**Product: desktop robot arm with four servo-driven axes and a gripper drive**

**Who and why**
- Colleges and training workshops run sets of small arms for programming lessons and light pick-and-place. They own the arms and repair them themselves.
- Learners block joints, pull leads and knock arms over. A broken arm has to be back on the bench the same day.

**Volume and cost**
- 1,000 a year.
- Works cost up to €350 each. No single spare over €60.

**Performance**
- Payload: 100 g at 150 mm from the vertical axis, 70 g at 200 mm, 40 g at 250 mm.
- Turns at least 270° about the vertical.
- Duty: short exercises, with a pose held for up to a minute, then rest.
- Every joint takes 1.5 N m, as when a learner blocks it, without damage.

**Size and standing**
- Base within 200 mm wide and 160 mm deep.
- Mass up to 700 g, as arms are carried between rooms.
- Stands unfastened with its payload for work up to 45° to either side of straight ahead. For work further round, users must be able to fix it to a bench.

**Must fit**
- Our adapters: 12 V, 60 W, with a 5.5 × 2.1 mm plug.
- Our finger sets, sold separately. They hook into two parallel, outward-facing grooves, 2 mm wide, at least 65 mm long and 36 mm apart between floors. They are driven from M2 holes on a 16 mm circle, in a turning face 0.3 mm in front of the grooves' centres.
- Learners' own sensors and hobby servos, on 2.54 mm pins.

**Repair**
- Any drive changed in 30 minutes with hex keys alone.
- As few kinds of spare as possible.

**Environment**
- Indoors, dry, on a table.

**Design reasoning**

**1. What the payload asks of the shoulder**

The ratings need a little over 250 mm of reach. I choose two 107 mm links and a short hand, which put the finger rails' tops 287 mm from the shoulder. With a servo at each joint, the two links weigh about 90 g each and the hand just under 100 g.

- Links and hand held level, centres at 80, 187 and 258 mm: 9.81 × (0.09 × 0.267 + 0.098 × 0.258) = 0.48 N m.
- 100 g at the rails adds 0.1 × 9.81 × 0.287 = 0.28 N m. The extreme is 0.76 N m.
- Rated case, 40 g at 250 mm, links level and hand bent down: 0.10 N m for the load and about 0.46 N m for the links and hand, so about 0.56 N m. 70 g at 200 mm asks about as much.

**2. One servo type, five times**

The AX-12A gives 1.5 N m at stall on 12 V. Its horn already has the four M2 holes on a 16 mm circle that the fingers need.

| Axis | Needs, level, 100 g at the rails | Stall |
|---|---|---|
| Yaw | friction and acceleration | 1.5 N m |
| Shoulder | 0.76 N m | 1.5 N m |
| Elbow | 0.39 N m | 1.5 N m |
| Wrist | 0.11 N m | 1.5 N m |
| Gripper | set by the fingers | 1.5 N m |

A larger servo at the shoulder would run cooler, but adds a second spare. Moving the elbow and wrist servos to the base would take 0.16 N m off the shoulder, at the price of rods and extra pivots that wear. Five alike win on spares and on cost.

**3. Forks that hold each servo on both sides**

A bracket on the horn alone would put every sideways knock into the servo's output bush. So a U-bracket straddles the servo: one cheek is screwed to the horn, and the other turns on an acetal bush screwed to the rear boss.

Moulded links would need a large tool for 2,000 long and 1,000 short forks a year. Folded 1.5 mm aluminium 5052 needs none. A torque of 1.5 N m leaves through the horn-side cheek alone, and twists the web's end beside it with up to 3 × 1,500 / (25 × 1.5²) = 80 MPa in shear. The sheet yields at roughly 100 MPa.

The long fork's web is 53.5 mm from the pivot, so the elbow folds to 140°. At 27.5 mm the web would hit the servo there. The wrist swings only 100°, so the hand's fork can be that short.

**4. One mount for three places**

A PC-ABS mount holds a servo by its tail. It carries both the horn's hole pattern and the link's, so one tool serves the turret and both links, 3,000 pieces a year. Four 3 mm spacers between fork and mount bring the link to 107 mm.

**5. A yaw joint that can take tipping**

A blocked shoulder tries to tilt the yaw horn with 1.5 N m. Its bush is 8 mm long, so alone it would take a couple of almost 190 N. A slewing ring would cure that, but costs more than a needle thrust bearing of 22.25 × 42.9 mm, which fits round the horn.

The bearing takes the pressing side and the horn screws the pulling side: 1.5 / 0.0205 m = 73 N. A 1.5 mm aluminium seat levels the servo's top under it. Seat, washers and needles stack to 5.83 mm against 5.80 mm for horn and shim. Real stacks vary, so the shim is picked for each arm from 0.6 to 1.05 mm in 0.05 mm steps.

**6. Standing without ballast**

A steel base plate is the obvious way to stop tipping. With the yaw axis 33 mm behind its middle, a plain square has its front feet about 77 mm ahead of the axis, while the centre of mass reaches 99 mm. Balancing that takes 0.63 kg × 22 / 44 = 0.32 kg more in the plate's middle, and breaks the mass limit. Instead the plate has two splayed front legs. The foremost feet are then 115 mm ahead of the axis.

- Straight ahead, 40 g at 250 mm: the centre of mass is about 101 mm ahead.
- At 45°: it is about 64 mm to the side, where the feet support it to 76 mm.

Each leg has a 4 mm hole and two strap slots for fixing down.

**7. Controller and supply**

The board lies between the two plates, open at the sides for plugs. It has a jack, a screw terminal, three bus sockets, three-row pin headers and a two-pin stop header.

Each servo draws 1.5 A when stalled, and a bus plug carries 3 A. The yaw servo therefore has its own socket, limited to 2.8 A. The other four form a chain behind a slow 3 A fuse, which lets short starting peaks through.

The arm comes with a latching stop button, so that nobody has to reach past a moving arm for the adapter's plug. It is a 16 mm button in a small box on a metre of lead, about 70 g in all. It lies beside the arm, so the model shows only its header. Its normally closed contact carries the signal that switches on both servo supplies: pressing it, or pulling its plug, cuts all five drives. The firmware keeps them off until the program is started anew. Learners' hobby servos keep their 5 V, so the firmware ends their pulses at a stop.

**8. Leads**

Each lead is three single wires with a plug at each end. A plug measures 9.4 × 3.9 mm, so it passes the forks' 10 × 6 mm windows and the deck's 4.5 mm slots, and a torn lead is replaced whole. The slack for yaw lies under the deck.

**9. The hand**

Two 3 mm aluminium plates join the short fork to the gripper servo's rear flanges. In ABS they would be close to breaking whenever the wrist is blocked. A window in the inner plate and a notch in the fork let the servo's plug in and out with the hand assembled. A moulded rail plate on the front flanges carries the finger grooves, with the horn turning between them.

**Making, at 1,000 a year**
- Base plate (ABS) and deck (acrylic): 5 mm sheet, laser-cut, with screw holes and strap slots routed.
- Spacers: 3 mm ABS, laser-cut complete.
- The hand's two plates: 3 mm aluminium 5052, laser-cut, with screw holes drilled, then tumbled and anodised.
- Brackets: laser-cut, folded, tumbled and anodised. The bearing seat comes from the same sheet.
- Shims: laser-cut stainless.
- Controller board: a printed circuit on 1.6 mm FR4, with bought connectors soldered on.
- Tail mount, rail plate, idler bush and idler washer: injection moulded. Grooves, nut pockets and running faces come finished from the tool.
- Bought: servos, thrust bearing, leads, connectors, stop button, standoffs, rubber feet, screws and nuts.

**Assembly**
1. Address and centre the servos; click nuts into their pockets; press on the idler washers.
2. Fit spacers, posts, feet and board to the base plate.
3. Screw the yaw servo to the deck from below, plug it in, and close the deck.
4. Lay seat and bearing round the horn, pick the shim, and screw on the turret's mount.
5. Fit the shoulder servo. Build the links on two jig pins.
6. Slip each fork over its servo, then fit bush, idler screw and horn screws. Pass each lead through its window, and plug in the elbow before the forearm goes on.
7. Add the hand, plug in the wrist and the gripper, and move every joint by hand to check the slack.

**Service**

An elbow servo comes out with nine screws and two plugs. The yaw servo is the slow one: the shoulder servo, mount and deck come off first, and the shim must be picked again.

**Check against the brief**
- Payload: within stall torque at all three ratings, with about 0.56 of 1.5 N m. Holding for a minute isn't shown: I estimate that the servo holds 0.5 N m for minutes, and its maker advises only 0.3 N m for steady running. So the hold is to be tested; if the servo overheats or shuts down, the shoulder needs a balancing spring or a larger servo, neither of which is in the model.
- 270° of turn: the servo gives 300°; the lead's slack at both ends is to be tested.
- 1.5 N m at every joint: to be tested. The hand's plates, which would be the wrist's weak spot in ABS, stand it by calculation. Blocked at the rails, the wrist bends them with 0.87 N m, and 870 / 20.4 mm³ is 43 MPa across their screw holes, about all that ABS stands. Blocked at the fingers, they see more. In aluminium 5052 even the full 1.5 N m makes only 1,500 / 20.4 = 74 MPa, against a yield of about 190 MPa in bending, for some 10 g more in the hand and 0.02 N m at the shoulder. The wrist's fork is nearer its limit, with up to 80 MPa in shear against roughly 100, like those of the shoulder and elbow.
- Base: met, 175 × 138 mm within 200 × 160 mm.
- Mass: met by the arm alone, about 600 g of the 700 g allowed. With the stop button and its lead it is some 670 g, too close for an estimate, so the set must be weighed.
- Standing to 45°: met at rest, with about 12 mm to spare at the side. It tips with 100 g at full reach, or when leaning back by some 15°, unless fixed down. So until the user sets it as fixed, the controller's firmware works out the centre of mass from the joint angles and the payload that the user has set, or 100 g if none is set. It refuses any pose that brings that centre within 8 mm of the edge of the feet's support. Whether 8 mm is enough when the arm stops suddenly is to be tested; if not, the firmware must limit its speed or the legs must grow.
- Fixing to a bench: met, by a hole and two strap slots in each leg.
- Adapter: plug and voltage met. Starting all five servos at once would ask 7.5 A for a moment, and the adapter is rated for only 5 A. So the firmware starts them one after another; whether the adapter rides through that is to be tested. A lasting jam of several servos shuts them down, or trips the fuse or the adapter. Three jammed in the chain draw 4.5 A through a 3 A plug, so the fuse must be chosen to trip before the plug overheats.
- Fingers: met, 36 mm between groove floors, 2 mm wide and 73 mm long, with the horn's face 5.0 − 4.7 = 0.3 mm in front of the grooves' centres.
- Sensors and hobby servos: pins met, by 2.54 mm headers. They share 5 V, 1 A with the processor; how many hobby servos that feeds is still to be reckoned.
- Drive change: hex keys of 1.5 and 2.5 mm turn all the screws that it involves, but the yaw servo also needs a set of shims and a way to pick one without a gauge, yet to be devised; the 30 minutes are to be tested, on the yaw servo first. Same-day repair of other parts isn't shown, and needs a list of spares to keep at hand.
- Few kinds of spare: met, with one drive for all five joints and one mount for three places.
- Cost: not costed, neither the arm against €350 nor its dearest spare against €60; both need quotes. One servo type, sheet parts without tools, one shared mount and the bought bearing serve it.
- There is no brake. The arm sinks when power goes or the stop button is pressed, so it should wait folded; whether the sinking arm can trap a finger is to be tested, and if it can, the shoulder needs a brake or a damper. While the elbow is folded, the hand can strike the shoulder or the deck, and a learner's program can't be trusted to prevent it. So the firmware works out the hand's place from the joint angles, and refuses any move that would bring it within 10 mm of either.

**Open points**

The firmware isn't part of the model that follows. It has still to be written and tried on the arm, and holds up its release until it does all of these:
- starts the servos one after another
- keeps an unfastened arm standing
- refuses collisions
- keeps the drives off after a stop, and ends the hobby servos' pulses

design.py (build123d, millimetres) builds the pieces and their assembly, and ends with product, the parts list, where each made piece names the folder of its shop programs. Its other words: bodies: what moves as one, the first standing still; joins: how the copies of a body hold; joints: a tree, each at 0 in the pose drawn; cables: drawn only; order: each copy with the way it comes from, and how far; show: about six seconds of the product at work; yearly: how many are made in a year; spec: the ratings, loads, sizes and flows of such a product; drives: what moves each axis; tools: tool points with their payload. Part 1 of 2:

FILE: design.py
"""Desktop robot arm: four axes and a gripper drive, five bus servos, a two-deck base with the controller."""

import math

from build123d import *


YAW, SHOULDER, ELBOW, WRIST = -62.5, -33.5, 131.5, 20.5
SERVO_SWING, SHOULDER_SWING, ELBOW_SWING, WRIST_SWING = 150, 110, 140, 100

# Fasteners
M2, M3 = 2, 3
M2_HOLE, M3_HOLE = 2.2, 3.4
HEADS = {M2: (3.8, 1.5), M3: (5.5, 2.5)}  # ISO 4762: head diameter, key
BUTTON_D, BUTTON_H, BUTTON_KEY = 5.7, 1.65, 2  # ISO 7380 M3
NUT_AF, NUT_H = 4, 1.6  # ISO 4032 M2
GRIP = 0.04  # by which a nut, a plug or a header's pin is tight in its seat
NUT_POCKET = NUT_AF - GRIP
GRID = 8  # hole pitch of the whole kit
DRAFT, ROOT_R = 1, 0.6  # of the mouldings

# Servo, AX-12A: z is the output's axis, the tail points to -y
CASE_W, CASE_T, CASE_TOP, CASE_END, CASE_R = 24, 32, 11.5, 33.5, 4.5
FLANGE_W, FLANGE_T, FLANGE_WALL, FLANGE_FROM, FLANGE_TO = 32, 5.2, 1.7, 2.5, 34
FLANGE_X = 13.5
FLANGE_YS = [-6.5 - k * GRID for k in range(4)]
POCKET_H, NOTCH_W, NOTCH_DEPTH, FLANGE_BEVEL = 2.5, 1.3, 2.8, 0.7
RIDGE_R, RIDGE_OUT = 0.3, 1.7  # two ridges in each pocket's mouth, past which the nut clicks
TAIL_Y, TAIL_END, TAB_W = -36, 38.5, 7
FACE_PAD_W, FACE_PAD_END, FACE_PAD_H = 20, 28.5, 1.5
LABEL_Y, LABEL_W, LABEL_L, LABEL_DEPTH = -20, 17, 9, 0.2
TAG_Y, TAG_W, TAG_L = -26.5, 7.6, 12
CASE_SCREWS = [(side * x, y) for x, y in ((8.6, 8), (9.3, -30.8)) for side in (-1, 1)]
CASE_SCREW_SEAT, CASE_SCREW_HEAD, CASE_SCREW_D, CASE_SCREW_L = 14.5, 3.4, 1.6, 28
BOSS_D, BOSS_H, BOSS_THREAD = 10, 3, 8
BACK_PAD_X, BACK_PAD_Y, BACK_PAD_W, BACK_PAD_L = 6.8, -28.8, 5.4, 6.4
SOCKET_X, SOCKET_Y, SOCKET_W, SOCKET_L = 5, -15.3, 20.4, 5.6
LAMP_AT = (-7.7, -22)
HORN_D, HORN_T, HORN_PLAY = 22, 5, 0.3
SHAFT_D, SHAFT_L = 8, 8  # output shaft in its plain bush
CASE_FACE = CASE_T / 2
HORN_FACE = CASE_FACE + HORN_T
BOSS_FACE = CASE_FACE + BOSS_H
NUT_SEAT = CASE_FACE - FLANGE_WALL
HORN_HOLES = [(GRID, 0), (0, GRID), (-GRID, 0), (0, -GRID)]
SQUARE_HOLES = [(x, y) for x in (-GRID, GRID) for y in (-GRID, GRID)]

# Bus plug and socket: three poles at 2.5 mm, keyed by two cut corners
POLE_PITCH, WIRE_D = 2.5, 1.4
PLUG_W, PLUG_T, PLUG_L, PLUG_KEY, PLUG_SUNK = 9.4, 3.9, 7.8, 0.8, 1
BUS_W, BUS_T, BUS_H, BUS_FLOOR = 10.6, 5, 6, 1

# Base; outlines are measured from the middle of the posts, and the yaw axis is the product's z
BASE_Y = -33
PLATE_T = 5
PLATE_HALF, LOBE_ROOT, LOBE_OUT, DECK_LOBE, REAR_LOBE = 43.5, 22, 50.5, 39.5, 45
POST_XY, SPARE_XY, SPARE_D = 38.5, 31, 2.8
FOOT_XY, FOOT_AF, FOOT_SIDE, FOOT_HOLE = 64, 47, 19.5, 4
STRAP_AT, STRAP_PITCH, STRAP_L, STRAP_W, STRAP_R = 73.5, 10.5, 10, 2.5, 1
LEG_TURNS = (-135, -45)
SLOT_X, SLOT_L, SLOT_W = 33, 43, 4.5
EXTRA_HOLES = [(-24.5, -SPARE_XY + 1), (-20, -SPARE_XY + 1)]
WINDOW_PLAY = 0.3  # round the base servo's boss, sockets and pads
RUBBER_D, RUBBER_TIP, RUBBER_H = 10, 8.4, 3
RUBBER_FAR, RUBBER_NEAR, REAR_RUBBER = 18, 8, 44.2  # the feet stand in the plate's outermost corners, and on either side of each hold-down hole
FRONT_RUBBERS = [(FOOT_XY + x, y - FOOT_XY) for x, y in ((RUBBER_FAR, RUBBER_NEAR), (RUBBER_NEAR, -RUBBER_FAR), (-RUBBER_FAR, -RUBBER_NEAR))]
RUBBERS = [(side * x, y) for x, y in (*FRONT_RUBBERS, (REAR_RUBBER, REAR_RUBBER)) for side in (-1, 1)]
HEX_AF, LOWER_POST, UPPER_POST, BOARD_POST = 5.5, 15, 25, 10
STUD_L, POST_THREAD = 6, 8
PLATE_TOP = RUBBER_H + PLATE_T
DECK_Z = PLATE_TOP + LOWER_POST + UPPER_POST
DECK_TOP = DECK_Z + PLATE_T

# Needle thrust bearing of the 7/8 inch series; the lower washer is the thick one, which bridges the gaps in its backing
THRUST_BORE, THRUST_D, NEEDLE_D = 22.25, 42.9, 1.98
LOWER_RACE_T, UPPER_RACE_T = 1.56, 0.79
NEEDLES, NEEDLE_L, CAGE_T = 24, 6, 1.6
SEAT_D = 40  # reaches past the needles' outer ends
SHIM_T = 0.8  # picked for each arm from 0.6 to 1.05 in steps of 0.05, so that the turret nips the bearing by 0 to 0.05

# Controller board, measured from its middle
BOARD_W, BOARD_T, BOARD_XY, BOARD_HOLE = 60, 1.6, 25, 3.2
PITCH, PIN, PIN_OUT, PIN_TAIL, PIN_HOLE = 2.54, 0.64, 6, 3, 1
HEADER_EDGE = 25.5
PWM_HEADER, ANALOG_HEADER, DIGITAL_HEADER = (-5.3, -HEADER_EDGE, 0), (10.7, -HEADER_EDGE, 0), (HEADER_EDGE, 5.5, 90)
PWM_PINS, IO_PINS, HEADER_ROWS = 4, 8, 3
STOP_HEADER, STOP_PINS = (-HEADER_EDGE, 5.5, 90), 2  # a single row, for the stop button's lead
BUS_SOCKETS = [(4.6 + k * (BUS_T + 0.1), -12.3, 90) for k in range(3)]
JACK_AT = (-16.5, -16.8, 0)
JACK_W, JACK_H, JACK_L, JACK_BLOCK, JACK_FRONT, JACK_AXIS = 9, 11, 14.5, 3.5, 13.7, 6.5  # for a 5.5 x 2.1 plug
JACK_MOUTH, JACK_DEEP, JACK_PIN = 6.4, 9.5, 2
JACK_LEGS, JACK_HOLE = [(0, 0), (0, -6), (4.7, -3)], 1.6  # PJ-102AH: centre pin, sleeve and switch
LUG_W, LUG_T = 1.4, 0.4
TERMINAL_AT = (-25.5, -12.5, -90)
TERMINAL_PITCH, TERMINAL_T, TERMINAL_H, TERMINAL_HOLE = 5, 7.6, 10, 1.3
BOARD_Z = PLATE_TOP + BOARD_POST

# U-brackets: y is the pivot, the web lies at +z
SHEET_T, BEND_R = 1.5, 1.5
BRACKET_W, BRACKET_GAP, LONG_REACH, SHORT_REACH = 25, 41.5, 53.5, 27.5
CHEEK_R, CHEEK_TAPER, PIVOT_D = 11, 12, 8
CHEEK_ROWS, CHEEK_PITCH = 16, 15
WINDOW_W, WINDOW_L, WINDOW_FROM_WEB = 10, 6, 8
LIP_SPAN, LIP_L, LIP_H = 32, 37, 4.5
WEB_WAY_W, WEB_WAY_L = 8, 11
WEB_HOLES = [(x, k * GRID) for x in (-GRID, GRID) for k in range(-2, 3)] + [(0, -GRID), (0, GRID)]
JIG_HOLES = [(-GRID, 0), (GRID, 0)]  # two pins of the assembly jig locate and clock a link's six parts here until its screws are tight
CHEEK_OUT = BRACKET_GAP / 2 + SHEET_T
BRACKET_SHIFT = HORN_FACE - BRACKET_GAP / 2

# Idler bush and washer
PIVOT_PLAY = 0.3
SLEEVE_D, SLEEVE_L, BUSH_BORE = PIVOT_D - PIVOT_PLAY, 3.4, 3.2
COLLAR_D, COLLAR_H, CROWN_D, CROWN_H = 13, 1.2, 11, 2
BUSH_SEAT_D, BUSH_SEAT_DEPTH = 5.8, 2.4
WASHER_T = 0.8  # leaves the cheek 0.7 to the washer and 0.4 to the collar
WASHER_BORE, WASHER_LEAD = SLEEVE_D + 0.2, 0.8  # centres the bush, and leads the cheek in
SKIRT_L, SKIRT_BORE = 2, BOSS_D - 0.15  # grips the servo's boss
BUSH_L = SLEEVE_L + COLLAR_H + CROWN_H

# Spacers and tail mount
THIN_T = 3
LINK_W, LINK_L, SPACER_CORNER, SPACERS, CORE_D = BRACKET_W, 38, 5, 4, 8
HOLLOW_W, HOLLOW_L, HOLLOW_R = 10, 32, 2
MOUNT_T, MOUNT_FLOOR, EAR_H, EAR_NOTCH, EAR_R = 3, 1.5, 9, 4.5, 3
HEAD_POCKET, EAR_SEAT, EAR_PLAY = 4.2, 17.6, 0.05
MOUNT_REACH = MOUNT_T + TAIL_END
LINK = LONG_REACH + SPACERS * THIN_T + MOUNT_REACH

# Hand: z runs along it, the gripper servo's tail points to -x
ADAPTER_TOP, ADAPTER_SHOULDER, ADAPTER_CORNER = 12.5, -13, 3
FRAME_WINDOW = 21.2
PLUG_WAY, PLUG_WAY_END = SOCKET_Y + SOCKET_L / 2, -23  # the way through bracket and plate to the gripper servo's sockets
ADAPTER_CORNERS = [(GRID, side * 2 * GRID) for side in (-1, 1)]
ADAPTER_INNER = [(-GRID, side * GRID) for side in (-1, 1)]
HAND_TAPPED = ADAPTER_CORNERS + ADAPTER_INNER  # M2 in the short bracket's web
ADAPTER_SERVO = [(x, side * FLANGE_X) for x in FLANGE_YS[2:] for side in (-1, 1)]
RAIL_L, RAIL_SPAN, RAIL_T, RAIL_H, RAIL_PLATE_T = 73, 38, 2.5, 7.2, 2.5
GROOVE_Z, GROOVE_W, GROOVE_DEPTH = 4.7, 2, 1
LEG_ROOT, LEG_KNEE = 23, -27
RAIL_HOLES = [(x, side * FLANGE_X) for x in (FLANGE_YS[0], FLANGE_YS[-1]) for side in (-1, 1)]
GRIPPER_BACK = SHORT_REACH + 2 * THIN_T

UP = (Align.CENTER, Align.CENTER, Align.MIN)
DOWN = (Align.CENTER, Align.CENTER, Align.MAX)


def corners(half):
    return [(x, y) for x in (-half, half) for y in (-half, half)]


def both_sides(right):
    """A closed outline from its right half."""
    return right + [(-x, y) for x, y in reversed(right)]


def lobe(tip):
    """The rear right corner of a base plate, anticlockwise."""
    root = LOBE_ROOT + LOBE_OUT - PLATE_HALF
    return [(PLATE_HALF, LOBE_ROOT), (LOBE_OUT, root), (LOBE_OUT, tip), (tip, LOBE_OUT), (root, LOBE_OUT), (LOBE_ROOT, PLATE_HALF)]


def to_front(points):
    return [(x, -y) for x, y in reversed(points)]


BASE_SERVO_HOLES = [(side * FLANGE_X, y) for y in FLANGE_YS for side in (-1, 1)] + [(side * GRID, TAIL_Y) for side in (-1, 1)]
BASE_DRILLED = {M3_HOLE: corners(POST_XY) + corners(BOARD_XY), SPARE_D: corners(SPARE_XY)}
DECK_DRILLED = {M3_HOLE: corners(POST_XY), SPARE_D: corners(SPARE_XY) + EXTRA_HOLES, M2_HOLE: [(x, y - BASE_Y) for x, y in BASE_SERVO_HOLES]}


def base_sketch():
    near, far = FOOT_XY - FOOT_AF / 2, FOOT_XY + FOOT_AF / 2
    short, long = FOOT_XY - FOOT_SIDE / 2, FOOT_XY + FOOT_SIDE / 2
    side = [(PLATE_HALF, LOBE_ROOT), (near + PLATE_HALF - LOBE_ROOT, near), (long, near), (far, short), (far, long)]
    foot = side + [(y, x) for x, y in reversed(side)]
    with BuildSketch() as plate:
        Polygon(*both_sides(to_front(foot) + lobe(REAR_LOBE)), align=None)
        with Locations((-FOOT_XY, -FOOT_XY), (FOOT_XY, -FOOT_XY)):
            Circle(FOOT_HOLE / 2, mode=Mode.SUBTRACT)  # to screw the base down
    return plate.sketch


def make_base_plate():
    with BuildPart() as plate:
        extrude(base_sketch(), PLATE_T)
        with BuildSketch():  # strap slots
            with Locations(*[Rot(0, 0, turn) * Pos(STRAP_AT, 0, 0) for turn in LEG_TURNS]), GridLocations(0, STRAP_PITCH, 1, 2):
                RectangleRounded(STRAP_L, STRAP_W, STRAP_R)
        extrude(amount=PLATE_T, mode=Mode.SUBTRACT)
        for d, centres in BASE_DRILLED.items():
            with Locations(*centres):
                Hole(d / 2)
    return plate.part


def deck_sketch():
    with BuildSketch() as deck:
        Polygon(*both_sides(to_front(lobe(DECK_LOBE)) + lobe(DECK_LOBE)), align=None)
        with GridLocations(2 * SLOT_X, 0, 2, 1):
            RectangleRounded(SLOT_W, SLOT_L, 1, mode=Mode.SUBTRACT)  # cable slots
        with Locations((0, -BASE_Y)):
            Circle(BOSS_D / 2 + WINDOW_PLAY, mode=Mode.SUBTRACT)
            with Locations((0, SOCKET_Y)):
                RectangleRounded(SOCKET_W, SOCKET_L + 2 * WINDOW_PLAY, 1, mode=Mode.SUBTRACT)
            with Locations((0, BACK_PAD_Y)):
                RectangleRounded(2 * (BACK_PAD_X + WINDOW_PLAY) + BACK_PAD_W, BACK_PAD_L + 2 * WINDOW_PLAY, 0.5, mode=Mode.SUBTRACT)
    return deck.sketch


def make_deck():
    with BuildPart() as deck:
        extrude(deck_sketch(), PLATE_T)
        for d, centres in DECK_DRILLED.items():
            with Locations(*centres):
                Hole(d / 2)
    return deck.part


def header_pins(columns, rows=HEADER_ROWS):
    """Pin places of a header: column by column, the row at the board's edge first."""
    return [((c - (columns - 1) / 2) * PITCH, (r - (rows - 1) / 2) * PITCH) for c in range(columns) for r in range(rows)]


BUS_PINS = [(k * POLE_PITCH, 0) for k in (-1, 0, 1)]
TERMINAL_PINS = [(side * TERMINAL_PITCH / 2, 0) for side in (-1, 1)]
CONNECTORS = [
    (JACK_AT, JACK_LEGS, JACK_HOLE),
    (TERMINAL_AT, TERMINAL_PINS, TERMINAL_HOLE),
    *[(at, BUS_PINS, PIN_HOLE) for at in BUS_SOCKETS],
    (PWM_HEADER, header_pins(PWM_PINS), PIN_HOLE),
    (ANALOG_HEADER, header_pins(IO_PINS), PIN_HOLE),
    (DIGITAL_HEADER, header_pins(IO_PINS), PIN_HOLE),
    (STOP_HEADER, header_pins(STOP_PINS, 1), PIN_HOLE),
]


def make_board():
    with BuildPart() as board:
        with BuildSketch():
            Rectangle(BOARD_W, BOARD_W)
            with Locations(*corners(BOARD_XY)):
                Circle(BOARD_HOLE / 2, mode=Mode.SUBTRACT)
            for (x, y, turn), pins, hole in CONNECTORS:
                with Locations(Location((x, y), turn)), Locations(*pins):
                    Circle(hole / 2, mode=Mode.SUBTRACT)
        extrude(amount=BOARD_T)
    return board.part


def cheek_sketch(reach):
    """A bracket's cheek from its round end to the start of the bend; the pivot is the origin."""
    half, top = BRACKET_W / 2, reach - SHEET_T - BEND_R
    lean = math.atan2(CHEEK_TAPER, half) - math.acos(CHEEK_R / math.hypot(half, CHEEK_TAPER))
    x, y = CHEEK_R * math.cos(lean), CHEEK_R * math.sin(lean)
    rows = int((top - CHEEK_ROWS) // CHEEK_PITCH) + 1
    with BuildSketch() as cheek:
        with BuildLine():
            Polyline(*both_sides([(x, y), (half, CHEEK_TAPER), (half, top)]))
            ThreePointArc((-x, y), (0, -CHEEK_R), (x, y))
        make_face()
        Circle(PIVOT_D / 2, mode=Mode.SUBTRACT)
        with PolarLocations(GRID, 8):
            Circle(M2_HOLE / 2, mode=Mode.SUBTRACT)
        with Locations(*[(side * GRID, CHEEK_ROWS + k * CHEEK_PITCH) for k in range(rows) for side in (-1, 1)]):
            Circle(M2_HOLE / 2, mode=Mode.SUBTRACT)
        with Locations((0, reach - WINDOW_FROM_WEB)):
            RectangleRounded(WINDOW_W, WINDOW_L, 0.8, mode=Mode.SUBTRACT)  # cable window
    return cheek.sketch


def web_cutouts(holes):
    with BuildSketch() as cutouts:
        RectangleRounded(WEB_WAY_W, WEB_WAY_L, 2)
        with Locations(*holes):
            Circle(M2_HOLE / 2)
    return cutouts.sketch


def plug_way():
    with BuildSketch() as window:
        with Locations((PLUG_WAY, 0)):
            RectangleRounded(PLUG_WAY - PLUG_WAY_END, SOCKET_W, 0.5, align=(Align.MAX, Align.CENTER))
    return window.sketch


def channel_sketch(span, top, depth):
    """The section of a sheet bent down on both sides."""
    with BuildSketch() as channel:
        with Locations((0, top)):
            RectangleRounded(span, 4 * depth, BEND_R + SHEET_T, align=(Align.CENTER, Align.MAX))
            with Locations((0, -SHEET_T)):
                RectangleRounded(span - 2 * SHEET_T, 4 * depth, BEND_R, align=(Align.CENTER, Align.MAX), mode=Mode.SUBTRACT)
            Rectangle(span, depth, align=(Align.CENTER, Align.MAX), mode=Mode.INTERSECT)
    return channel.sketch


def bracket(reach, tapped_holes=()):
    with BuildPart() as part:
        extrude(Plane.YZ * channel_sketch(2 * CHEEK_OUT, reach, BEND_R + SHEET_T), BRACKET_W / 2, both=True)
        extrude(Plane.XZ * channel_sketch(LIP_SPAN, reach, LIP_H), LIP_L / 2, both=True)
        for side in (-1, 1):
            extrude(Plane.XZ.offset(side * (CHEEK_OUT - SHEET_T / 2)) * cheek_sketch(reach), SHEET_T / 2, both=True)
        with BuildSketch(Plane.XY.offset(reach)):
            add(web_cutouts([hole for hole in WEB_HOLES if hole not in tapped_holes]))
            for hole in tapped_holes:
                with Locations(hole):
                    Circle(M2 / 2)
        extrude(amount=-SHEET_T, mode=Mode.SUBTRACT)
    return part.part


def make_long_bracket():
    return bracket(LONG_REACH)


def make_short_bracket():
    folded = bracket(SHORT_REACH, HAND_TAPPED)
    with BuildPart() as part:
        add(folded)
        extrude(Plane.XY.offset(SHORT_REACH) * plug_way(), -LIP_H, mode=Mode.SUBTRACT)  # notch in the lower lip
    return part.part


def make_spacer():
    with BuildPart() as spacer:
        with BuildSketch() as outline:
            Rectangle(LINK_W, LINK_L)
            chamfer(outline.vertices(), SPACER_CORNER)
            RectangleRounded(HOLLOW_W, HOLLOW_L, HOLLOW_R, mode=Mode.SUBTRACT)
            with Locations(*SQUARE_HOLES, *JIG_HOLES):
                Circle(M2_HOLE / 2, mode=Mode.SUBTRACT)
        extrude(amount=THIN_T)
    return spacer.part


def make_tail_mount():
    slope = math.tan(math.radians(DRAFT))
    half, hole_z = LINK_W / 2, MOUNT_REACH + TAIL_Y
    with BuildPart() as mount:
        with BuildSketch(Plane.XZ) as ears:
            Polygon(*both_sides([(half, 0), (half - EAR_H * slope, EAR_H), (GRID - EAR_R, EAR_H), (EAR_R - 0.5, EAR_NOTCH)]), align=None)
            fillet(ears.vertices().group_by(Axis.Y)[-1], EAR_R)
            fillet(ears.vertices().group_by(Axis.Y)[1], 2 * ROOT_R)
        extrude(amount=LINK_L / 2, both=True)
        with BuildSketch(Plane.YZ):  # room for the servo's tail, with a lead-in
            root = CASE_FACE + EAR_PLAY
            mouth = root + (EAR_H - MOUNT_T) * slope / 2
            Polygon(*both_sides([(root, MOUNT_T), (mouth, EAR_H - 0.5), (mouth + 0.5, EAR_H)]), align=None)
            with Locations((ROOT_R - root, MOUNT_T), (root - ROOT_R, MOUNT_T)):
                Circle(ROOT_R)  # rounds the ears' roots and clears the servo's corners
        extrude(amount=half, both=True, mode=Mode.SUBTRACT)
        with Locations(*HORN_HOLES, *SQUARE_HOLES):
            Cylinder(M2_HOLE / 2, MOUNT_T, align=UP, mode=Mode.SUBTRACT)
        Cylinder(CORE_D / 2, MOUNT_T, align=UP, mode=Mode.SUBTRACT)
        with BuildSketch(Plane.XY.offset(MOUNT_FLOOR)):  # pockets for the horn screws' heads and the link screws' nuts
            with Locations(*HORN_HOLES):
                Circle(HEAD_POCKET / 2)
            with Locations(*SQUARE_HOLES):
                RegularPolygon(NUT_POCKET / 2, 6, major_radius=False)
        extrude(amount=MOUNT_T - MOUNT_FLOOR, mode=Mode.SUBTRACT)
        floor = mount.faces().filter_by(Plane.XY).filter_by_position(Axis.Z, MOUNT_T, MOUNT_T)[0]
        chamfer([edge for mouth in floor.inner_wires() for edge in mouth.edges()], 0.3)
        for side in (-1, 1):
            with Locations(*[Plane((x, side * LINK_L / 2, hole_z), z_dir=(0, side, 0)) for x in (-GRID, GRID)]):
                CounterBoreHole(M2_HOLE / 2, HEAD_POCKET / 2, LINK_L / 2 - EAR_SEAT, LINK_L / 2 - CASE_FACE)
    return mount.part


def make_idler_bush():
    with BuildPart() as bush:
        with BuildSketch(Plane.XZ) as section:
            collar, seat = SLEEVE_L + COLLAR_H, BUSH_L - BUSH_SEAT_DEPTH
            Polygon((BUSH_BORE / 2, 0), (SLEEVE_D / 2, 0), (SLEEVE_D / 2, SLEEVE_L), (COLLAR_D / 2, SLEEVE_L), (COLLAR_D / 2, collar), (CROWN_D / 2, collar),
                    (CROWN_D / 2, BUSH_L), (BUSH_SEAT_D / 2, BUSH_L), (BUSH_SEAT_D / 2, seat), (BUSH_BORE / 2, seat), align=None)
            chamfer(section.vertices().group_by(Axis.Y)[0].sort_by(Axis.X)[-1], 0.3)
            fillet([corner for corner in section.vertices() if math.isclose(corner.X, CROWN_D / 2)], 0.5)
        revolve(axis=Axis.Z)
    return bush.part


def ring(bore, outside, thickness):
    with BuildPart() as part:
        with BuildSketch():
            Circle(outside / 2)
            Circle(bore / 2, mode=Mode.SUBTRACT)
        extrude(amount=thickness)
    return part.part


def make_idler_washer():
    """It lies on the end of the servo's boss, at z = 0, and its skirt keeps it there while the link goes on."""
    with BuildPart() as washer:
        with BuildSketch(Plane.XZ) as section:
            Polygon((WASHER_BORE / 2, 0), (SKIRT_BORE / 2, 0), (SKIRT_BORE / 2, -SKIRT_L), (COLLAR_D / 2, -SKIRT_L), (COLLAR_D / 2, WASHER_T), (WASHER_BORE / 2, WASHER_T), align=None)
            chamfer(section.vertices().group_by(Axis.Y)[-1].sort_by(Axis.X)[-1], WASHER_LEAD)
            chamfer(section.vertices().group_by(Axis.Y)[0].sort_by(Axis.X)[0], 0.3)
        revolve(axis=Axis.Z)
    return washer.part


def make_race_seat():
    """Lies level with the base servo's raised face, which keys it, and bridges from the flanges to the case's rear corners under the needles"""
    with BuildPart() as seat:
        with BuildSketch() as outline:
            Circle(SEAT_D / 2)
            Circle(HORN_D / 2 + HORN_PLAY, mode=Mode.SUBTRACT)
            Rectangle(FACE_PAD_W + 2 * HORN_PLAY, SEAT_D, align=(Align.CENTER, Align.MAX), mode=Mode.SUBTRACT)
            fillet(outline.vertices().group_by(Axis.Y)[0], 1)
        extrude(amount=FACE_PAD_H)
    return seat.part


def make_horn_shim():
    """Sets the turret's height over the yaw horn, and centres the upper thrust washer"""
    with BuildPart() as shim:
        add(ring(CORE_D, HORN_D, SHIM_T))
        with Locations(*HORN_HOLES):
            Hole(M2_HOLE / 2)
    return shim.part


def adapter_sketch():
    """The outline and screw holes that both adapter plates share."""
    wide, narrow = LINK_L / 2, FLANGE_W / 2
    side = [(wide - ADAPTER_CORNER, ADAPTER_TOP), (wide, ADAPTER_TOP - ADAPTER_CORNER), (wide, ADAPTER_SHOULDER), (narrow, ADAPTER_SHOULDER), (narrow, -FLANGE_TO)]
    with BuildSketch() as plate:
        Polygon(*[(x, y) for y, x in both_sides(side)], align=None)
        with Locations(*ADAPTER_CORNERS, *ADAPTER_SERVO):
            Circle(M2_HOLE / 2, mode=Mode.SUBTRACT)
    return plate.sketch


def make_adapter_plate():
    with BuildPart() as plate:
        with BuildSketch():
            add(adapter_sketch())
            with Locations(*ADAPTER_INNER):
                Circle(M2_HOLE / 2, mode=Mode.SUBTRACT)
            add(plug_way(), mode=Mode.SUBTRACT)
            RectangleRounded(HOLLOW_W, LINK_W, HOLLOW_R, mode=Mode.SUBTRACT)
        extrude(amount=THIN_T)
    return plate.part


def make_adapter_frame():
    with BuildPart() as frame:
        with BuildSketch():
            add(adapter_sketch())
            with Locations((BOSS_D / 2 + 1, 0)):  # clears the servo's boss and pads
                RectangleRounded(2 * FLANGE_TO, FRAME_WINDOW, 3, align=(Align.MAX, Align.CENTER), mode=Mode.SUBTRACT)
        extrude(amount=THIN_T)
    return frame.part


def rail_grooves():
    """The section of the two grooves in which fingers hook."""
    floor = RAIL_SPAN / 2 - GROOVE_DEPTH
    with BuildSketch() as grooves:
        with Locations((floor, GROOVE_Z)):
            RectangleRounded(RAIL_SPAN, GROOVE_W, ROOT_R, align=(Align.MIN, Align.CENTER))
        mirror(about=Plane.YZ)
    return grooves.sketch


def make_rail_plate():
    half, slot = RAIL_SPAN / 2, FACE_PAD_W + 2 * HORN_PLAY
    side = [(RAIL_L / 2, half), (RAIL_L / 2, -half), (LEG_ROOT, -half), (FLANGE_W / 2, LEG_KNEE), (FLANGE_W / 2, -FLANGE_TO)]
    with BuildPart() as plate:
        with BuildSketch():
            Polygon(*[(x, y) for y, x in both_sides(side)], align=None)
            Circle(HORN_D / 2 + HORN_PLAY, mode=Mode.SUBTRACT)
            Rectangle(FLANGE_TO, slot, align=(Align.MAX, Align.CENTER), mode=Mode.SUBTRACT)  # for the servo's raised face
        extrude(amount=RAIL_PLATE_T, dir=(0, 0, 1))
        with Locations((-half, 0, RAIL_PLATE_T)):  # the lower rail bridges that face
            Box(RAIL_T + 1, slot, RAIL_PLATE_T - FACE_PAD_H - 0.2, align=(Align.MIN, Align.CENTER, Align.MAX))
        with BuildSketch(Plane.XY.offset(RAIL_PLATE_T)):
            with GridLocations(RAIL_SPAN - RAIL_T, 0, 2, 1):
                Rectangle(RAIL_T, RAIL_L)
        extrude(amount=RAIL_H - RAIL_PLATE_T, taper=DRAFT)
        chamfer(plate.edges().group_by(Axis.Z)[-1], 0.3)
        roots = plate.edges().filter_by(Axis.Y).filter_by_position(Axis.Z, RAIL_PLATE_T, RAIL_PLATE_T)
        fillet([root for root in roots if math.isclose(abs(root.center().X), half - RAIL_T)], ROOT_R)
        extrude(Plane.XZ * rail_grooves(), RAIL_L / 2, both=True, mode=Mode.SUBTRACT)
        with Locations(*RAIL_HOLES):
            Hole(M2_HOLE / 2)
    return plate.part


# Bought pieces


def plug_sketch(tight=GRIP):
    """The section of a socket, or with tight = 0 that of the plug."""
    with BuildSketch() as plug:
        Rectangle(PLUG_W - tight, PLUG_T - tight)
        chamfer(plug.vertices().group_by(Axis.Y)[-1], PLUG_KEY)
    return plug.sketch


def cross_head(d):
    """A pan head with its cross recess, standing on z = 0."""
    with BuildPart() as head:
        Cylinder(d / 2, d / 3, align=UP)
        fillet(head.edges().group_by(Axis.Z)[-1], d / 6)
        with Locations((0, 0, d / 3)):
            for turn in (0, 90):
                Box(0.6 * d, d / 7, d / 4, rotation=(0, 0, turn), align=DOWN, mode=Mode.SUBTRACT)
    return head.part


def pocket_turn(x, y):
    """The direction in which the nut pocket of a flange's hole opens."""
    return -90 if y == TAIL_Y else 0 if x > 0 else 180


def servo_flange():
    """The mounting flange of one cover, from z = 0 to its outer face."""
    side_holes, tail_holes = BASE_SERVO_HOLES[:-2], BASE_SERVO_HOLES[-2:]
    with BuildPart() as flange:
        with BuildSketch() as outline:
            with Locations((0, -FLANGE_FROM)):
                Rectangle(FLANGE_W, FLANGE_TO - FLANGE_FROM, align=(Align.CENTER, Align.MAX))
            chamfer(outline.vertices(), 1.2)
            with Locations(*[(x, -TAIL_END) for x, _ in tail_holes]):
                RectangleRounded(TAB_W, GRID, 1.2, align=(Align.CENTER, Align.MIN))
            with Locations((0, TAIL_Y)):
                Rectangle(2 * GRID, GRID, align=(Align.CENTER, Align.MIN))
            with Locations(*[(side * FLANGE_W / 2, y - GRID / 2) for y in FLANGE_YS[:-1] for side in (-1, 1)]):
                Rectangle(2 * NOTCH_DEPTH, NOTCH_W, mode=Mode.SUBTRACT)
        extrude(amount=FLANGE_T)
        rim = flange.edges().group_by(Axis.Z)[-1]
        chamfer([edge for edge in rim if math.isclose(abs(edge.center().X), FLANGE_W / 2)] + rim.group_by(Axis.Y)[0], FLANGE_BEVEL)
    with BuildPart() as pockets:
        with BuildSketch(Plane.XY.offset(FLANGE_T - FLANGE_WALL)):
            with Locations(*side_holes):
                Rectangle(FLANGE_W - 2 * FLANGE_X, NUT_POCKET)
            with Locations(*tail_holes):
                Rectangle(NUT_POCKET, 2 * (TAIL_END + TAIL_Y))
            with Locations(*[Location(hole, pocket_turn(*hole)) for hole in BASE_SERVO_HOLES]), Locations((RIDGE_OUT, 0)), GridLocations(0, NUT_POCKET, 1, 2):
                Circle(RIDGE_R, mode=Mode.SUBTRACT)
        extrude(amount=-POCKET_H)
        with Locations(*BASE_SERVO_HOLES):
            Cylinder(M2_HOLE / 2, FLANGE_T, align=UP)
    return flange.part, pockets.part


def make_servo_case():
    flange, pockets = servo_flange()
    covers = [Location((0, 0, side * (CASE_FACE - FLANGE_T)), (0, 90 - side * 90, 0)) for side in (-1, 1)]
    with BuildPart() as case:
        with BuildSketch() as outline:
            with Locations((0, CASE_TOP)):
                Rectangle(CASE_W, CASE_TOP + CASE_END, align=(Align.CENTER, Align.MAX))
            fillet(outline.vertices().group_by(Axis.Y)[-1], CASE_R)
        extrude(amount=CASE_FACE, both=True)
        fillet(case.edges().filter_by(Plane.XY), 0.8)
        with BuildSketch(*[Plane.XY.offset(side * (CASE_FACE - FLANGE_T - 0.15)) for side in (-1, 1)]):  # seams of the covers
            offset(outline.sketch, 1)
            offset(outline.sketch, -0.25, mode=Mode.SUBTRACT)
        extrude(amount=0.15, both=True, mode=Mode.SUBTRACT)
        with Locations((0, -CASE_END)):
            Box(11, 0.6, 2 * (CASE_FACE - FLANGE_T))  # band on the tail
        with Locations(*covers):
            add(flange)
        with Locations(*covers):
            add(pockets, mode=Mode.SUBTRACT)
        # horn side
        with BuildSketch(Plane.XY.offset(CASE_FACE)):
            RectangleRounded(FACE_PAD_W, FACE_PAD_END, 1.5, align=(Align.CENTER, Align.MAX))
        extrude(amount=FACE_PAD_H)
        fillet(case.edges().group_by(Axis.Z)[-1], 0.4)
        with Locations((0, LABEL_Y, CASE_FACE + FACE_PAD_H)):
            Box(LABEL_W, LABEL_L, LABEL_DEPTH, align=DOWN, mode=Mode.SUBTRACT)  # seat of the label
        with Locations(*[(x, y, CASE_SCREW_SEAT) for x, y in CASE_SCREWS]):
            Cylinder(CASE_SCREW_HEAD / 2 + 0.2, HORN_T, align=UP, mode=Mode.SUBTRACT)
            Cylinder(CASE_SCREW_D / 2, CASE_SCREW_L + 1, align=DOWN, mode=Mode.SUBTRACT)
        with Locations((0, 0, CASE_FACE - 0.6)):
            Cylinder(HORN_D / 2 + HORN_PLAY, HORN_T, align=UP, mode=Mode.SUBTRACT)
        with Locations((0, 0, CASE_FACE)):
            Cylinder(SHAFT_D / 2 + 0.05, SHAFT_L + 0.05, align=DOWN, mode=Mode.SUBTRACT)
        # idler side
        with BuildSketch(Plane.XY.offset(-CASE_FACE)):
            Circle(BOSS_D / 2)
            with Locations((-BACK_PAD_X, BACK_PAD_Y), (BACK_PAD_X, BACK_PAD_Y)):
                RectangleRounded(BACK_PAD_W, BACK_PAD_L, 0.6)
        extrude(amount=-BOSS_H)
        chamfer(case.edges().group_by(Axis.Z)[0], 0.3)
        with Locations((0, 0, -BOSS_FACE)):
            Cylinder(M3 / 2, BOSS_THREAD, align=UP, mode=Mode.SUBTRACT)
        with Locations(*[(x, y, -CASE_FACE) for x, y in (LAMP_AT, *SQUARE_HOLES)]):
            Cylinder(1, 1.5, align=UP, mode=Mode.SUBTRACT)
        with Locations((0, TAG_Y, -CASE_FACE)):
            Box(TAG_W, TAG_L, LABEL_DEPTH, align=UP, mode=Mode.SUBTRACT)  # seat of the address tag
        with Locations((0, SOCKET_Y, -CASE_FACE)):
            Box(SOCKET_W, SOCKET_L, 2 * PLUG_SUNK, align=UP, mode=Mode.SUBTRACT)
        with BuildSketch(Plane.XY.offset(-CASE_FACE)):
            with Locations((-SOCKET_X, SOCKET_Y), (SOCKET_X, SOCKET_Y)):
                add(plug_sketch())
        extrude(amount=PLUG_SUNK + PLUG_L, mode=Mode.SUBTRACT)
    return case.part


def make_case_screw():
    head = cross_head(CASE_SCREW_HEAD)
    with BuildPart() as screw:
        add(head)
        Cylinder(CASE_SCREW_D / 2, CASE_SCREW_L, align=DOWN)
    return screw.part


def make_servo_horn():
    horn_screw = cross_head(5)
    with BuildPart() as horn:
        with Locations((0, 0, CASE_FACE)):
            Cylinder(HORN_D / 2, HORN_T, align=UP)
            chamfer(horn.edges().group_by(Axis.Z)[-1], 0.3)
            Cylinder(SHAFT_D / 2, SHAFT_L, align=DOWN)
            with Locations(*HORN_HOLES):
                Cylinder(M2 / 2, HORN_T, align=UP, mode=Mode.SUBTRACT)
        with Locations((0, 0, HORN_FACE)):
            Cylinder(3, 3, align=DOWN, mode=Mode.SUBTRACT)
            with PolarLocations(5.2, 3, start_angle=-90):
                Cylinder(0.7, 1.5, align=DOWN, mode=Mode.SUBTRACT)
            with Locations((0, HORN_D / 2)):
                Box(0.6, 3, 0.5, align=DOWN, mode=Mode.SUBTRACT)  # index notch
        with Locations((0, 0, HORN_FACE - 3)):
            add(horn_screw)
    return horn.part


def make_thrust_washer(thickness):
    return ring(THRUST_BORE, THRUST_D, thickness)


def make_needle_cage():
    with BuildPart() as cage:
        with Locations((0, 0, (NEEDLE_D - CAGE_T) / 2)):
            add(ring(THRUST_BORE, THRUST_D, CAGE_T))
        with Locations((0, 0, NEEDLE_D / 2)), PolarLocations((THRUST_BORE + THRUST_D) / 4, NEEDLES):
            Cylinder(NEEDLE_D / 2, NEEDLE_L, rotation=(0, 90, 0))
    return cage.part


def make_plug():
    """Its wire end lies on z = 0."""
    with BuildPart() as plug:
        extrude(plug_sketch(0), -PLUG_L)
        chamfer(plug.edges().group_by(Axis.Z)[0], 0.3)
        with Locations(*BUS_PINS):
            Box(1.8, 2.2, 3, align=DOWN, mode=Mode.SUBTRACT)
    return plug.part


def make_bus_socket():
    with BuildPart() as socket:
        Box(BUS_W, BUS_T, BUS_H, align=UP)
        extrude(Plane.XY.offset(BUS_FLOOR) * plug_sketch(), BUS_H, mode=Mode.SUBTRACT)
        with Locations((0, BUS_T / 2, BUS_H), (BUS_W / 2, 0, BUS_H), (-BUS_W / 2, 0, BUS_H)):
            Box(1.6, 1.6, BUS_H / 2, align=DOWN, mode=Mode.SUBTRACT)
        with Locations(*BUS_PINS):
            Box(PIN, PIN, PIN_TAIL, align=DOWN)
    return socket.part


def make_header_pins(columns, rows=HEADER_ROWS):
    with BuildPart() as pins:
        with Locations(*[(x, y, -PIN_TAIL) for x, y in header_pins(columns, rows)]):
            Box(PIN, PIN, PIN_TAIL + PITCH + PIN_OUT, align=UP)
    return pins.part


def make_header_bar(columns, rows=HEADER_ROWS):
    with BuildPart() as bar:
        with BuildSketch():
            Rectangle(columns * PITCH, rows * PITCH)
            with GridLocations(PITCH, rows * PITCH, columns - 1, 2):
                Rectangle(PITCH / 4, PITCH / 4, rotation=45, mode=Mode.SUBTRACT)
            with Locations(*header_pins(columns, rows)):
                Rectangle(PIN - GRIP, PIN - GRIP, mode=Mode.SUBTRACT)
        extrude(amount=PITCH)
    return bar.part


def make_jack():
    front = Plane.XZ.offset(JACK_FRONT)
    with BuildPart() as jack:
        with BuildSketch(front):
            Rectangle(JACK_W, JACK_H, align=(Align.CENTER, Align.MIN))
        extrude(amount=-JACK_BLOCK)
        with BuildSketch(front):
            Rectangle(JACK_W, JACK_AXIS, align=(Align.CENTER, Align.MIN))
            with Locations((0, JACK_AXIS)):
                Circle(JACK_W / 2 - 0.4)
        extrude(amount=-JACK_L)
        with Locations(front), Locations((0, JACK_AXIS)):
            Cylinder(JACK_MOUTH / 2, JACK_DEEP, align=DOWN, mode=Mode.SUBTRACT)
            with Locations((0, 0, -1)):
                Cylinder(JACK_PIN / 2, JACK_DEEP, align=DOWN)
        with Locations(*JACK_LEGS[:2]):
            Box(LUG_W, LUG_T, PIN_TAIL, align=DOWN)
        with Locations((*JACK_LEGS[2], -PIN_TAIL)):  # the switch's lug runs down the side
            Box(LUG_T, LUG_W, PIN_TAIL + JACK_AXIS, align=UP)
    return jack.part


def make_terminal():
    half = TERMINAL_T / 2
    with BuildPart() as block:
        with BuildSketch(Plane.YZ):
            Polygon(*both_sides([(half, 0), (half, 6.4), (half - 1, TERMINAL_H)]), align=None)
        extrude(amount=TERMINAL_PITCH, both=True)
        with Locations(*TERMINAL_PINS):
            with Locations((0, -half, 1.5)):
                Box(3.4, TERMINAL_T + 2, 3.8, align=UP, mode=Mode.SUBTRACT)
            with Locations((0, 0, TERMINAL_H)):
                Cylinder(1.9, 2, align=DOWN, mode=Mode.SUBTRACT)
                Box(3.4, 0.6, 2.8, align=DOWN, mode=Mode.SUBTRACT)
            Cylinder(0.5, PIN_TAIL, align=DOWN)
    return block.part


def make_standoff(length, depth, stud=0):
    """Tapped M3 at both ends, or at the lower one with a stud above."""
    with BuildPart() as post:
        Cylinder(0.59 * HEX_AF, length, align=UP)
        chamfer(post.edges().filter_by(GeomType.CIRCLE), 0.4)
        with BuildSketch():
            RegularPolygon(HEX_AF / 2, 6, major_radius=False)
        extrude(amount=length, mode=Mode.INTERSECT)
        Cylinder(M3 / 2, depth, align=UP, mode=Mode.SUBTRACT)
        with Locations((0, 0, length)):
            if stud:
                Cylinder(M3 / 2, stud, align=UP)
            else:
                Cylinder(M3 / 2, depth, align=DOWN, mode=Mode.SUBTRACT)
    return post.part


def make_cap_screw(d, length):
    head, key = HEADS[d]
    with BuildPart() as screw:
        Cylinder(head / 2, d, align=UP)
        Cylinder(d / 2, length, align=DOWN)
        chamfer(screw.edges().group_by(Axis.Z)[-1] + screw.edges().group_by(Axis.Z)[0], d / 10)
        with BuildSketch(Plane.XY.offset(d)):
            RegularPolygon(key / 2, 6, major_radius=False)
        extrude(amount=-0.55 * d, mode=Mode.SUBTRACT)
    return screw.part


def make_button_screw(length):
    with BuildPart() as screw:
        with BuildSketch(Plane.XZ):
            with BuildLine():
                Polyline((0.6 * BUTTON_KEY, BUTTON_H), (0, BUTTON_H), (0, -length), (0.4 * M3, -length), (M3 / 2, 0.1 * M3 - length), (M3 / 2, 0), (BUTTON_D / 2, 0), (BUTTON_D / 2, 0.25))
                RadiusArc((BUTTON_D / 2, 0.25), (0.6 * BUTTON_KEY, BUTTON_H), -M3)
            make_face()
        revolve(axis=Axis.Z)
        with BuildSketch(Plane.XY.offset(BUTTON_H)):
            RegularPolygon(BUTTON_KEY / 2, 6, major_radius=False)
        extrude(amount=-1.1, mode=Mode.SUBTRACT)
    return screw.part


def make_nut():
    with BuildPart() as nut:
        Cylinder(0.59 * NUT_AF, NUT_H, align=UP)
        chamfer(nut.edges().filter_by(GeomType.CIRCLE), 0.3)
        with BuildSketch():
            RegularPolygon(NUT_AF / 2, 6, major_radius=False)
            Circle(M2 / 2, mode=Mode.SUBTRACT)
        extrude(amount=NUT_H, mode=Mode.INTERSECT)
    return nut.part


def make_rubber_foot():
    with BuildPart() as foot:
        Cone(RUBBER_TIP / 2, RUBBER_D / 2, RUBBER_H, align=DOWN)
        fillet(foot.edges().group_by(Axis.Z)[0], 0.8)
    return foot.part


# The chain of frames. In a link's frames y is the pitch axis, the horns face +y, and z runs outward.
FLIP = Rot(0, 180, 0)
ON_EDGE = Location(Plane((0, 0, 0), x_dir=(-1, 0, 0), z_dir=(0, 1, 0)))  # a servo in a link's frame
BASE = Pos(0, BASE_Y, 0)
BOARD = BASE * Pos(0, 0, BOARD_Z + BOARD_T)
BASE_SERVO = Pos(0, 0, DECK_TOP + CASE_FACE)
YAW_HORN = BASE_SERVO * Rot(0, 0, YAW)  # like every horn, it is at the middle of its travel when its joint is at zero
TURRET = YAW_HORN * Pos(0, 0, HORN_FACE + SHIM_T) * Rot(0, 0, 90)
LOWER_RACE = BASE_SERVO * Pos(0, 0, CASE_FACE + FACE_PAD_H)
J2 = TURRET * Pos(0, 0, MOUNT_REACH)
UPPER_ARM = J2 * Pos(0, BRACKET_SHIFT, 0) * Rot(0, -SHOULDER, 0)
J3 = UPPER_ARM * Pos(0, 0, LINK)
FOREARM = J3 * Pos(0, BRACKET_SHIFT, 0) * Rot(0, -ELBOW, 0)
J4 = FOREARM * Pos(0, 0, LINK)
HAND = J4 * Pos(0, BRACKET_SHIFT, 0) * Rot(0, -WRIST, 0)
GRIPPER_SERVO = HAND * Pos(0, 0, GRIPPER_BACK + CASE_FACE) * Rot(0, 0, -90)
RAIL = HAND * Pos(0, 0, GRIPPER_BACK + CASE_T)

PITCH_JOINTS = [("shoulder", "turret", J2, "upper arm", UPPER_ARM), ("elbow", "upper arm", J3, "forearm", FOREARM), ("wrist", "forearm", J4, "hand", HAND)]
COPIES = []


def put(piece, body, task, *places):
    """Notes copies of a piece, with the body that carries them and the task of assembly that brings them."""
    for place in places:
        number = sum(copy["piece"] == piece for copy in COPIES) + 1
        COPIES.append({"piece": piece, "name": f"{piece}-{number}", "body": body, "task": task, "place": place})


def at(frame, points, z=0, turn=Location()):
    return [frame * Pos(x, y, z) * turn for x, y in points]


def on_board(spot):
    return BOARD * Pos(spot[0], spot[1], 0) * Rot(0, 0, spot[2])


def flange_nuts(servo, side, holes):
    """Nuts in the pockets of a servo's horn (1) or idler (-1) side; each one's x points out of its pocket."""
    z = side * (NUT_SEAT - NUT_H / 2) - NUT_H / 2
    return [servo * Pos(x, y, z) * Rot(0, 0, pocket_turn(x, y)) for x, y in holes]


def servo_plug(servo, side):
    return servo * Pos(side * SOCKET_X, SOCKET_Y, PLUG_SUNK - CASE_FACE) * FLIP


def in_servo(points):
    """Points of the hand in the gripper servo's own coordinates."""
    return [(-y, x) for x, y in points]


BOARD_PLUGS = [on_board(spot) * Pos(0, 0, BUS_FLOOR + PLUG_L) for spot in (BUS_SOCKETS[0], BUS_SOCKETS[-1])]

put("Base plate", "base", "base plate", BASE * Pos(0, 0, RUBBER_H))
put("Rubber foot", "base", "feet", *at(BASE, RUBBERS, RUBBER_H))
put("Board standoff", "base", "lower standoffs", *at(BASE, corners(BOARD_XY), PLATE_TOP))
put("Lower standoff", "base", "lower standoffs", *at(BASE, corners(POST_XY), PLATE_TOP, Rot(0, 0, 15)))
put("Upper standoff", "base", "upper standoffs", *at(BASE, corners(POST_XY), PLATE_TOP + LOWER_POST, Rot(0, 0, 30)))
put("Button screw M3x12", "base", "base screws", *at(BASE, corners(POST_XY), RUBBER_H, FLIP))
put("Button screw M3x10", "base", "base screws", *at(BASE, corners(BOARD_XY), RUBBER_H, FLIP))
put("Controller board", "base", "board", BASE * Pos(0, 0, BOARD_Z))
put("Screw M3x6", "base", "board screws", *at(BOARD, corners(BOARD_XY)))
put("Power jack", "base", "jack", on_board(JACK_AT))
put("Screw terminal", "base", "terminal", on_board(TERMINAL_AT))
for k, spot in enumerate(BUS_SOCKETS):
    put("Bus socket", "base", f"socket {k}", on_board(spot))
for kind, spot, task in (("Short", PWM_HEADER, "servo header"), ("Long", ANALOG_HEADER, "analogue header"), ("Long", DIGITAL_HEADER, "digital header"), ("Stop", STOP_HEADER, "stop header")):
    put(f"{kind} header bar", "base", task, on_board(spot))
    put(f"{kind} header pins", "base", task, on_board(spot))
put("Bus plug", "base", "board plugs", *BOARD_PLUGS)
put("Deck", "base", "deck", BASE * Pos(0, 0, DECK_Z))
put("Screw M3x10", "base", "deck screws", *at(BASE, corners(POST_XY), DECK_TOP))

put("Servo case", "base", "yaw servo", BASE_SERVO)
put("Servo horn", "turret", "yaw servo", YAW_HORN)
put("Nut M2", "base", "yaw nuts", *flange_nuts(BASE_SERVO, -1, BASE_SERVO_HOLES))
put("Nut M2", "base", "yaw nuts", *flange_nuts(BASE_SERVO, 1, BASE_SERVO_HOLES[4:]))  # free, for a sensor's or camera's bracket
put("Screw M2x10", "base", "yaw servo screws", *at(Location(), BASE_SERVO_HOLES, DECK_Z, FLIP))
put("Bus plug", "base", "yaw plugs", servo_plug(BASE_SERVO, 1))
put("Race seat", "base", "race seat", BASE_SERVO * Pos(0, 0, CASE_FACE))
put("Thick thrust washer", "base", "lower race", LOWER_RACE)
put("Needle cage", "base", "cage", LOWER_RACE * Pos(0, 0, LOWER_RACE_T))
put("Horn shim", "turret", "shim", YAW_HORN * Pos(0, 0, HORN_FACE))
put("Thrust washer", "turret", "upper race", LOWER_RACE * Pos(0, 0, LOWER_RACE_T + NEEDLE_D))
put("Tail mount", "turret", "turret mount", TURRET)
put("Screw M2x6", "turret", "turret screws", *at(TURRET, HORN_HOLES, MOUNT_FLOOR))

for joint, carrier, frame, link, link_frame in PITCH_JOINTS:
    servo, horn = frame * ON_EDGE, link_frame * Pos(0, -BRACKET_SHIFT, 0) * ON_EDGE
    idler = servo * FLIP * Pos(0, 0, BOSS_FACE)
    put("Servo case", carrier, f"{joint} servo", servo)
    put("Servo horn", link, f"{joint} servo", horn)
    for side, face in ((1, servo), (-1, servo * FLIP)):
        put("Nut M2", carrier, f"{joint} nuts", *flange_nuts(servo, side, BASE_SERVO_HOLES[-2:]))
        put("Screw M2x6", carrier, f"{joint} servo screws", *at(face, BASE_SERVO_HOLES[-2:], EAR_SEAT))
        put("Bus plug", carrier, f"{joint} plugs", servo_plug(servo, side))
    put("Idler washer", carrier, f"{joint} washer", idler)
    put("Idler bush", carrier, f"{joint} bush", idler)
    put("Screw M3x10", carrier, f"{joint} idler screw", idler * Pos(0, 0, BUSH_L - BUSH_SEAT_DEPTH))
    put("Screw M2x6", link, f"{joint} horn screws", *at(horn, HORN_HOLES, HORN_FACE + SHEET_T))

for link, frame in (("upper arm", UPPER_ARM), ("forearm", FOREARM)):
    mount = frame * Pos(0, 0, LINK - MOUNT_REACH)
    put("Long bracket", link, f"{link} bracket", frame)
    for k in range(SPACERS):
        put("Spacer", link, f"{link} spacer {k}", frame * Pos(0, 0, LONG_REACH + k * THIN_T))
    put("Tail mount", link, f"{link} mount", mount)
    put("Nut M2", link, f"{link} nuts", *at(mount, SQUARE_HOLES, MOUNT_FLOOR))
    put("Screw M2x20", link, f"{link} screws", *at(frame, SQUARE_HOLES, LONG_REACH - SHEET_T, FLIP))

put("Short bracket", "hand", "hand bracket", HAND)
put("Adapter plate", "hand", "adapter plate", HAND * Pos(0, 0, SHORT_REACH))
put("Adapter frame", "hand", "adapter frame", HAND * Pos(0, 0, SHORT_REACH + THIN_T))
put("Screw M2x6", "hand", "inner screws", *at(HAND, ADAPTER_INNER, SHORT_REACH + THIN_T))
put("Screw M2x8", "hand", "corner screws", *at(HAND, ADAPTER_CORNERS, GRIPPER_BACK))
put("Servo case", "hand", "gripper servo", GRIPPER_SERVO)
put("Servo horn", "crank", "gripper servo", GRIPPER_SERVO)
put("Nut M2", "hand", "gripper nuts", *flange_nuts(GRIPPER_SERVO, -1, in_servo(ADAPTER_SERVO)), *flange_nuts(GRIPPER_SERVO, 1, in_servo(RAIL_HOLES)))
put("Bus plug", "hand", "gripper plugs", servo_plug(GRIPPER_SERVO, 1))
put("Screw M2x10", "hand", "gripper servo screws", *at(HAND, ADAPTER_SERVO, SHORT_REACH, FLIP))
put("Rail plate", "hand", "rail plate", RAIL)
put("Screw M2x6", "hand", "rail screws", *at(RAIL, RAIL_HOLES, RAIL_PLATE_T))

for case in [copy for copy in COPIES if copy["piece"] == "Servo case"]:
    put("Servo case screw", case["body"], case["task"], *at(case["place"], CASE_SCREWS, CASE_SCREW_SEAT))


def copies_of(piece, shape):
    return [copy["place"] * shape for copy in COPIES if copy["piece"] == piece]


def names(**wanted):
    return [copy["name"] for copy in COPIES if all(copy[key] == value for key, value in wanted.items())]


def point(frame, *xyz):
    return [round(v, 3) for v in (frame * Pos(*xyz)).position]


def way(frame, *xyz):
    return [round(v, 6) for v in (frame * Pos(*xyz)).position - frame.position]


def bring(task, side=(0, 0, 1), travel=25):
    """The steps that bring a task's copies, each from that side of its own frame."""
    groups = {}
    for copy in COPIES:
        if copy["task"] == task:
            groups.setdefault(tuple(way(copy["place"], *side)), []).append(copy["name"])
    return [{"put": group, "from": list(direction), "travel": travel} for direction, group in groups.items()]


def start(task):
    return [{"put": names(task=task)}]


def group(name, steps, frame, side=(0, 0, 1), travel=60):
    return [{"group": name, "steps": steps}, {"put": [f"@{name}"], "from": way(frame, *side), "travel": travel}]


def servo_steps(joint):
    return start(f"{joint} servo") + bring(f"{joint} nuts", (1, 0, 0), 10) + bring(f"{joint} washer")


def link_steps(link):
    """The mount with its nuts pressed in lies on the jig's pins; spacers, bracket and screws all come from the fork's side."""
    stack = [step for k in reversed(range(SPACERS)) for step in bring(f"{link} spacer {k}", (0, 0, -1))]
    return start(f"{link} mount") + bring(f"{link} nuts") + stack + bring(f"{link} bracket", (0, 0, -1)) + bring(f"{link} screws")


def seat_servo(joint, frame):
    return group(f"{joint} servo", servo_steps(joint), frame) + bring(f"{joint} servo screws")


def hang_link(joint, link, frame, steps):
    """The fork goes over the centred servo; the bush pilots it while the screws go in."""
    return group(link, steps, frame) + bring(f"{joint} bush") + bring(f"{joint} idler screw") + bring(f"{joint} horn screws")


def plug_in(task, frame, *moves):
    return [{"put": [name], "path": [way(frame, *move) for move in moves]} for name in names(task=task)]


BOARD_PARTS = ["jack", "terminal", *[f"socket {k}" for k in range(len(BUS_SOCKETS))], "servo header", "analogue header", "digital header", "stop header"]
DECK_STEPS = start("deck") + group("yaw servo", servo_steps("yaw"), BASE) + bring("yaw servo screws") + bring("yaw plugs")
HAND_STEPS = (start("hand bracket") + bring("adapter plate") + bring("inner screws") + bring("adapter frame") + bring("corner screws")
              + seat_servo("gripper", HAND) + bring("rail plate") + bring("rail screws"))
ORDER = (start("base plate") + bring("lower standoffs") + bring("base screws") + bring("feet", (0, 0, -1))
         + group("controller", start("board") + [step for task in BOARD_PARTS for step in bring(task)], BASE)
         + bring("board screws") + bring("upper standoffs") + group("deck", DECK_STEPS, BASE) + bring("deck screws")
         + plug_in("board plugs", BASE, (0, 0, 12), (0, -50, 0))  # the shoulder's lead then goes up through the deck's slot
         + bring("race seat") + bring("lower race") + bring("cage") + bring("shim") + bring("upper race") + bring("turret mount") + bring("turret screws")
         + seat_servo("shoulder", J2) + hang_link("shoulder", "upper arm", UPPER_ARM, link_steps("upper arm"))
         + bring("shoulder plugs")  # the elbow's lead then goes out through the upper arm's window
         + seat_servo("elbow", J3) + bring("elbow plugs") + hang_link("elbow", "forearm", FOREARM, link_steps("forearm"))
         + seat_servo("wrist", J4) + hang_link("wrist", "hand", HAND, HAND_STEPS)
         + bring("wrist plugs")  # the wrist's lead has come out through the forearm's window, and the gripper's goes in through the hand's
         + plug_in("gripper plugs", HAND, (0, 0, -20), (-30, 0, 0)))


def wire(first, last, pole, spots):
    """One wire from a pole of the first plug, through spots (body, frame, x, y, z), to the same pole of the last; plugs are (body, place)."""
    ends = [(body, Vector(point(place, pole * POLE_PITCH, 0, -1)), Vector(way(place, 0, 0, 1))) for body, place in (first, last)]
    bodies = [ends[0][0], *(spot[0] for spot in spots), ends[1][0]]
    path = [ends[0][1], *(Vector(point(*spot[1:])) for spot in spots), ends[1][1]]
    turns = [((b - a).normalized() + (c - b).normalized()).normalized() for a, b, c in zip(path, path[1:], path[2:])]
    through = zip(bodies, path, [ends[0][2], *turns, -ends[1][2]])
    return {"d": WIRE_D, "finish": "black plastic", "through": [[body, list(spot), list(heading)] for body, spot, heading in through]}


def lead(first, last, route):
    """Ground, 12 V and data side by side; a row of the route is body, frame, the middle wire's place, and the step to the next wire."""
    return [wire(first, last, pole, [(body, frame, *(Vector(spot) + Vector(step) * pole)) for body, frame, spot, step in route]) for pole in (-1, 0, 1)]


WORLD, HORN_Z = Location(), TURRET.position.Z
YAW_LOOPS = {  # the three wires of the shoulder's lead hang apart, from the deck's slot up
    -1: [(29, -60, 62), (8, -60, 63.5), (-6, -55, 67), (-10, -50, 79), (-7, -44, 94), (1, -38, 106), (8, -27, 113.5), (10.3, -17.5, 115)],
    0: [(29, -57, 59.5), (15, -63, 59), (4, -62, 60), (0, -58, 70), (1.5, -52, 81), (9, -44, 97), (13.5, -36, 107), (14.3, -24, 113), (13.2, -16.2, 115)],
    1: [(35, -49, 61), (39, -45, 73), (40.5, -37, 90), (35, -30, 100), (28, -26, 105), (21, -22, 110), (16.2, -15.2, 114.7)],
}
YAW_SLACK = {-1: -25.5, 0: -23, 1: -4}  # the three wires are equally long: what yaw draws through the slot lies under the deck, in a loop back to this y


def under_deck(pole):
    turn, z = YAW_SLACK[pole], DECK_Z - 7 + 1.8 * pole
    return [(BUS_SOCKETS[-1][0] - 2.5 * pole, -43.5 + 2.3 * pole, z - 4.5), (16.5 - pole, turn - 7, z), (24.5, turn, z), (32, turn - 7, z), (SLOT_X, -45 + 2.8 * pole, z + 1),
            (SLOT_X, -50 + 2.3 * pole, DECK_Z), (SLOT_X, -50.5 + 2.3 * pole, DECK_TOP)]
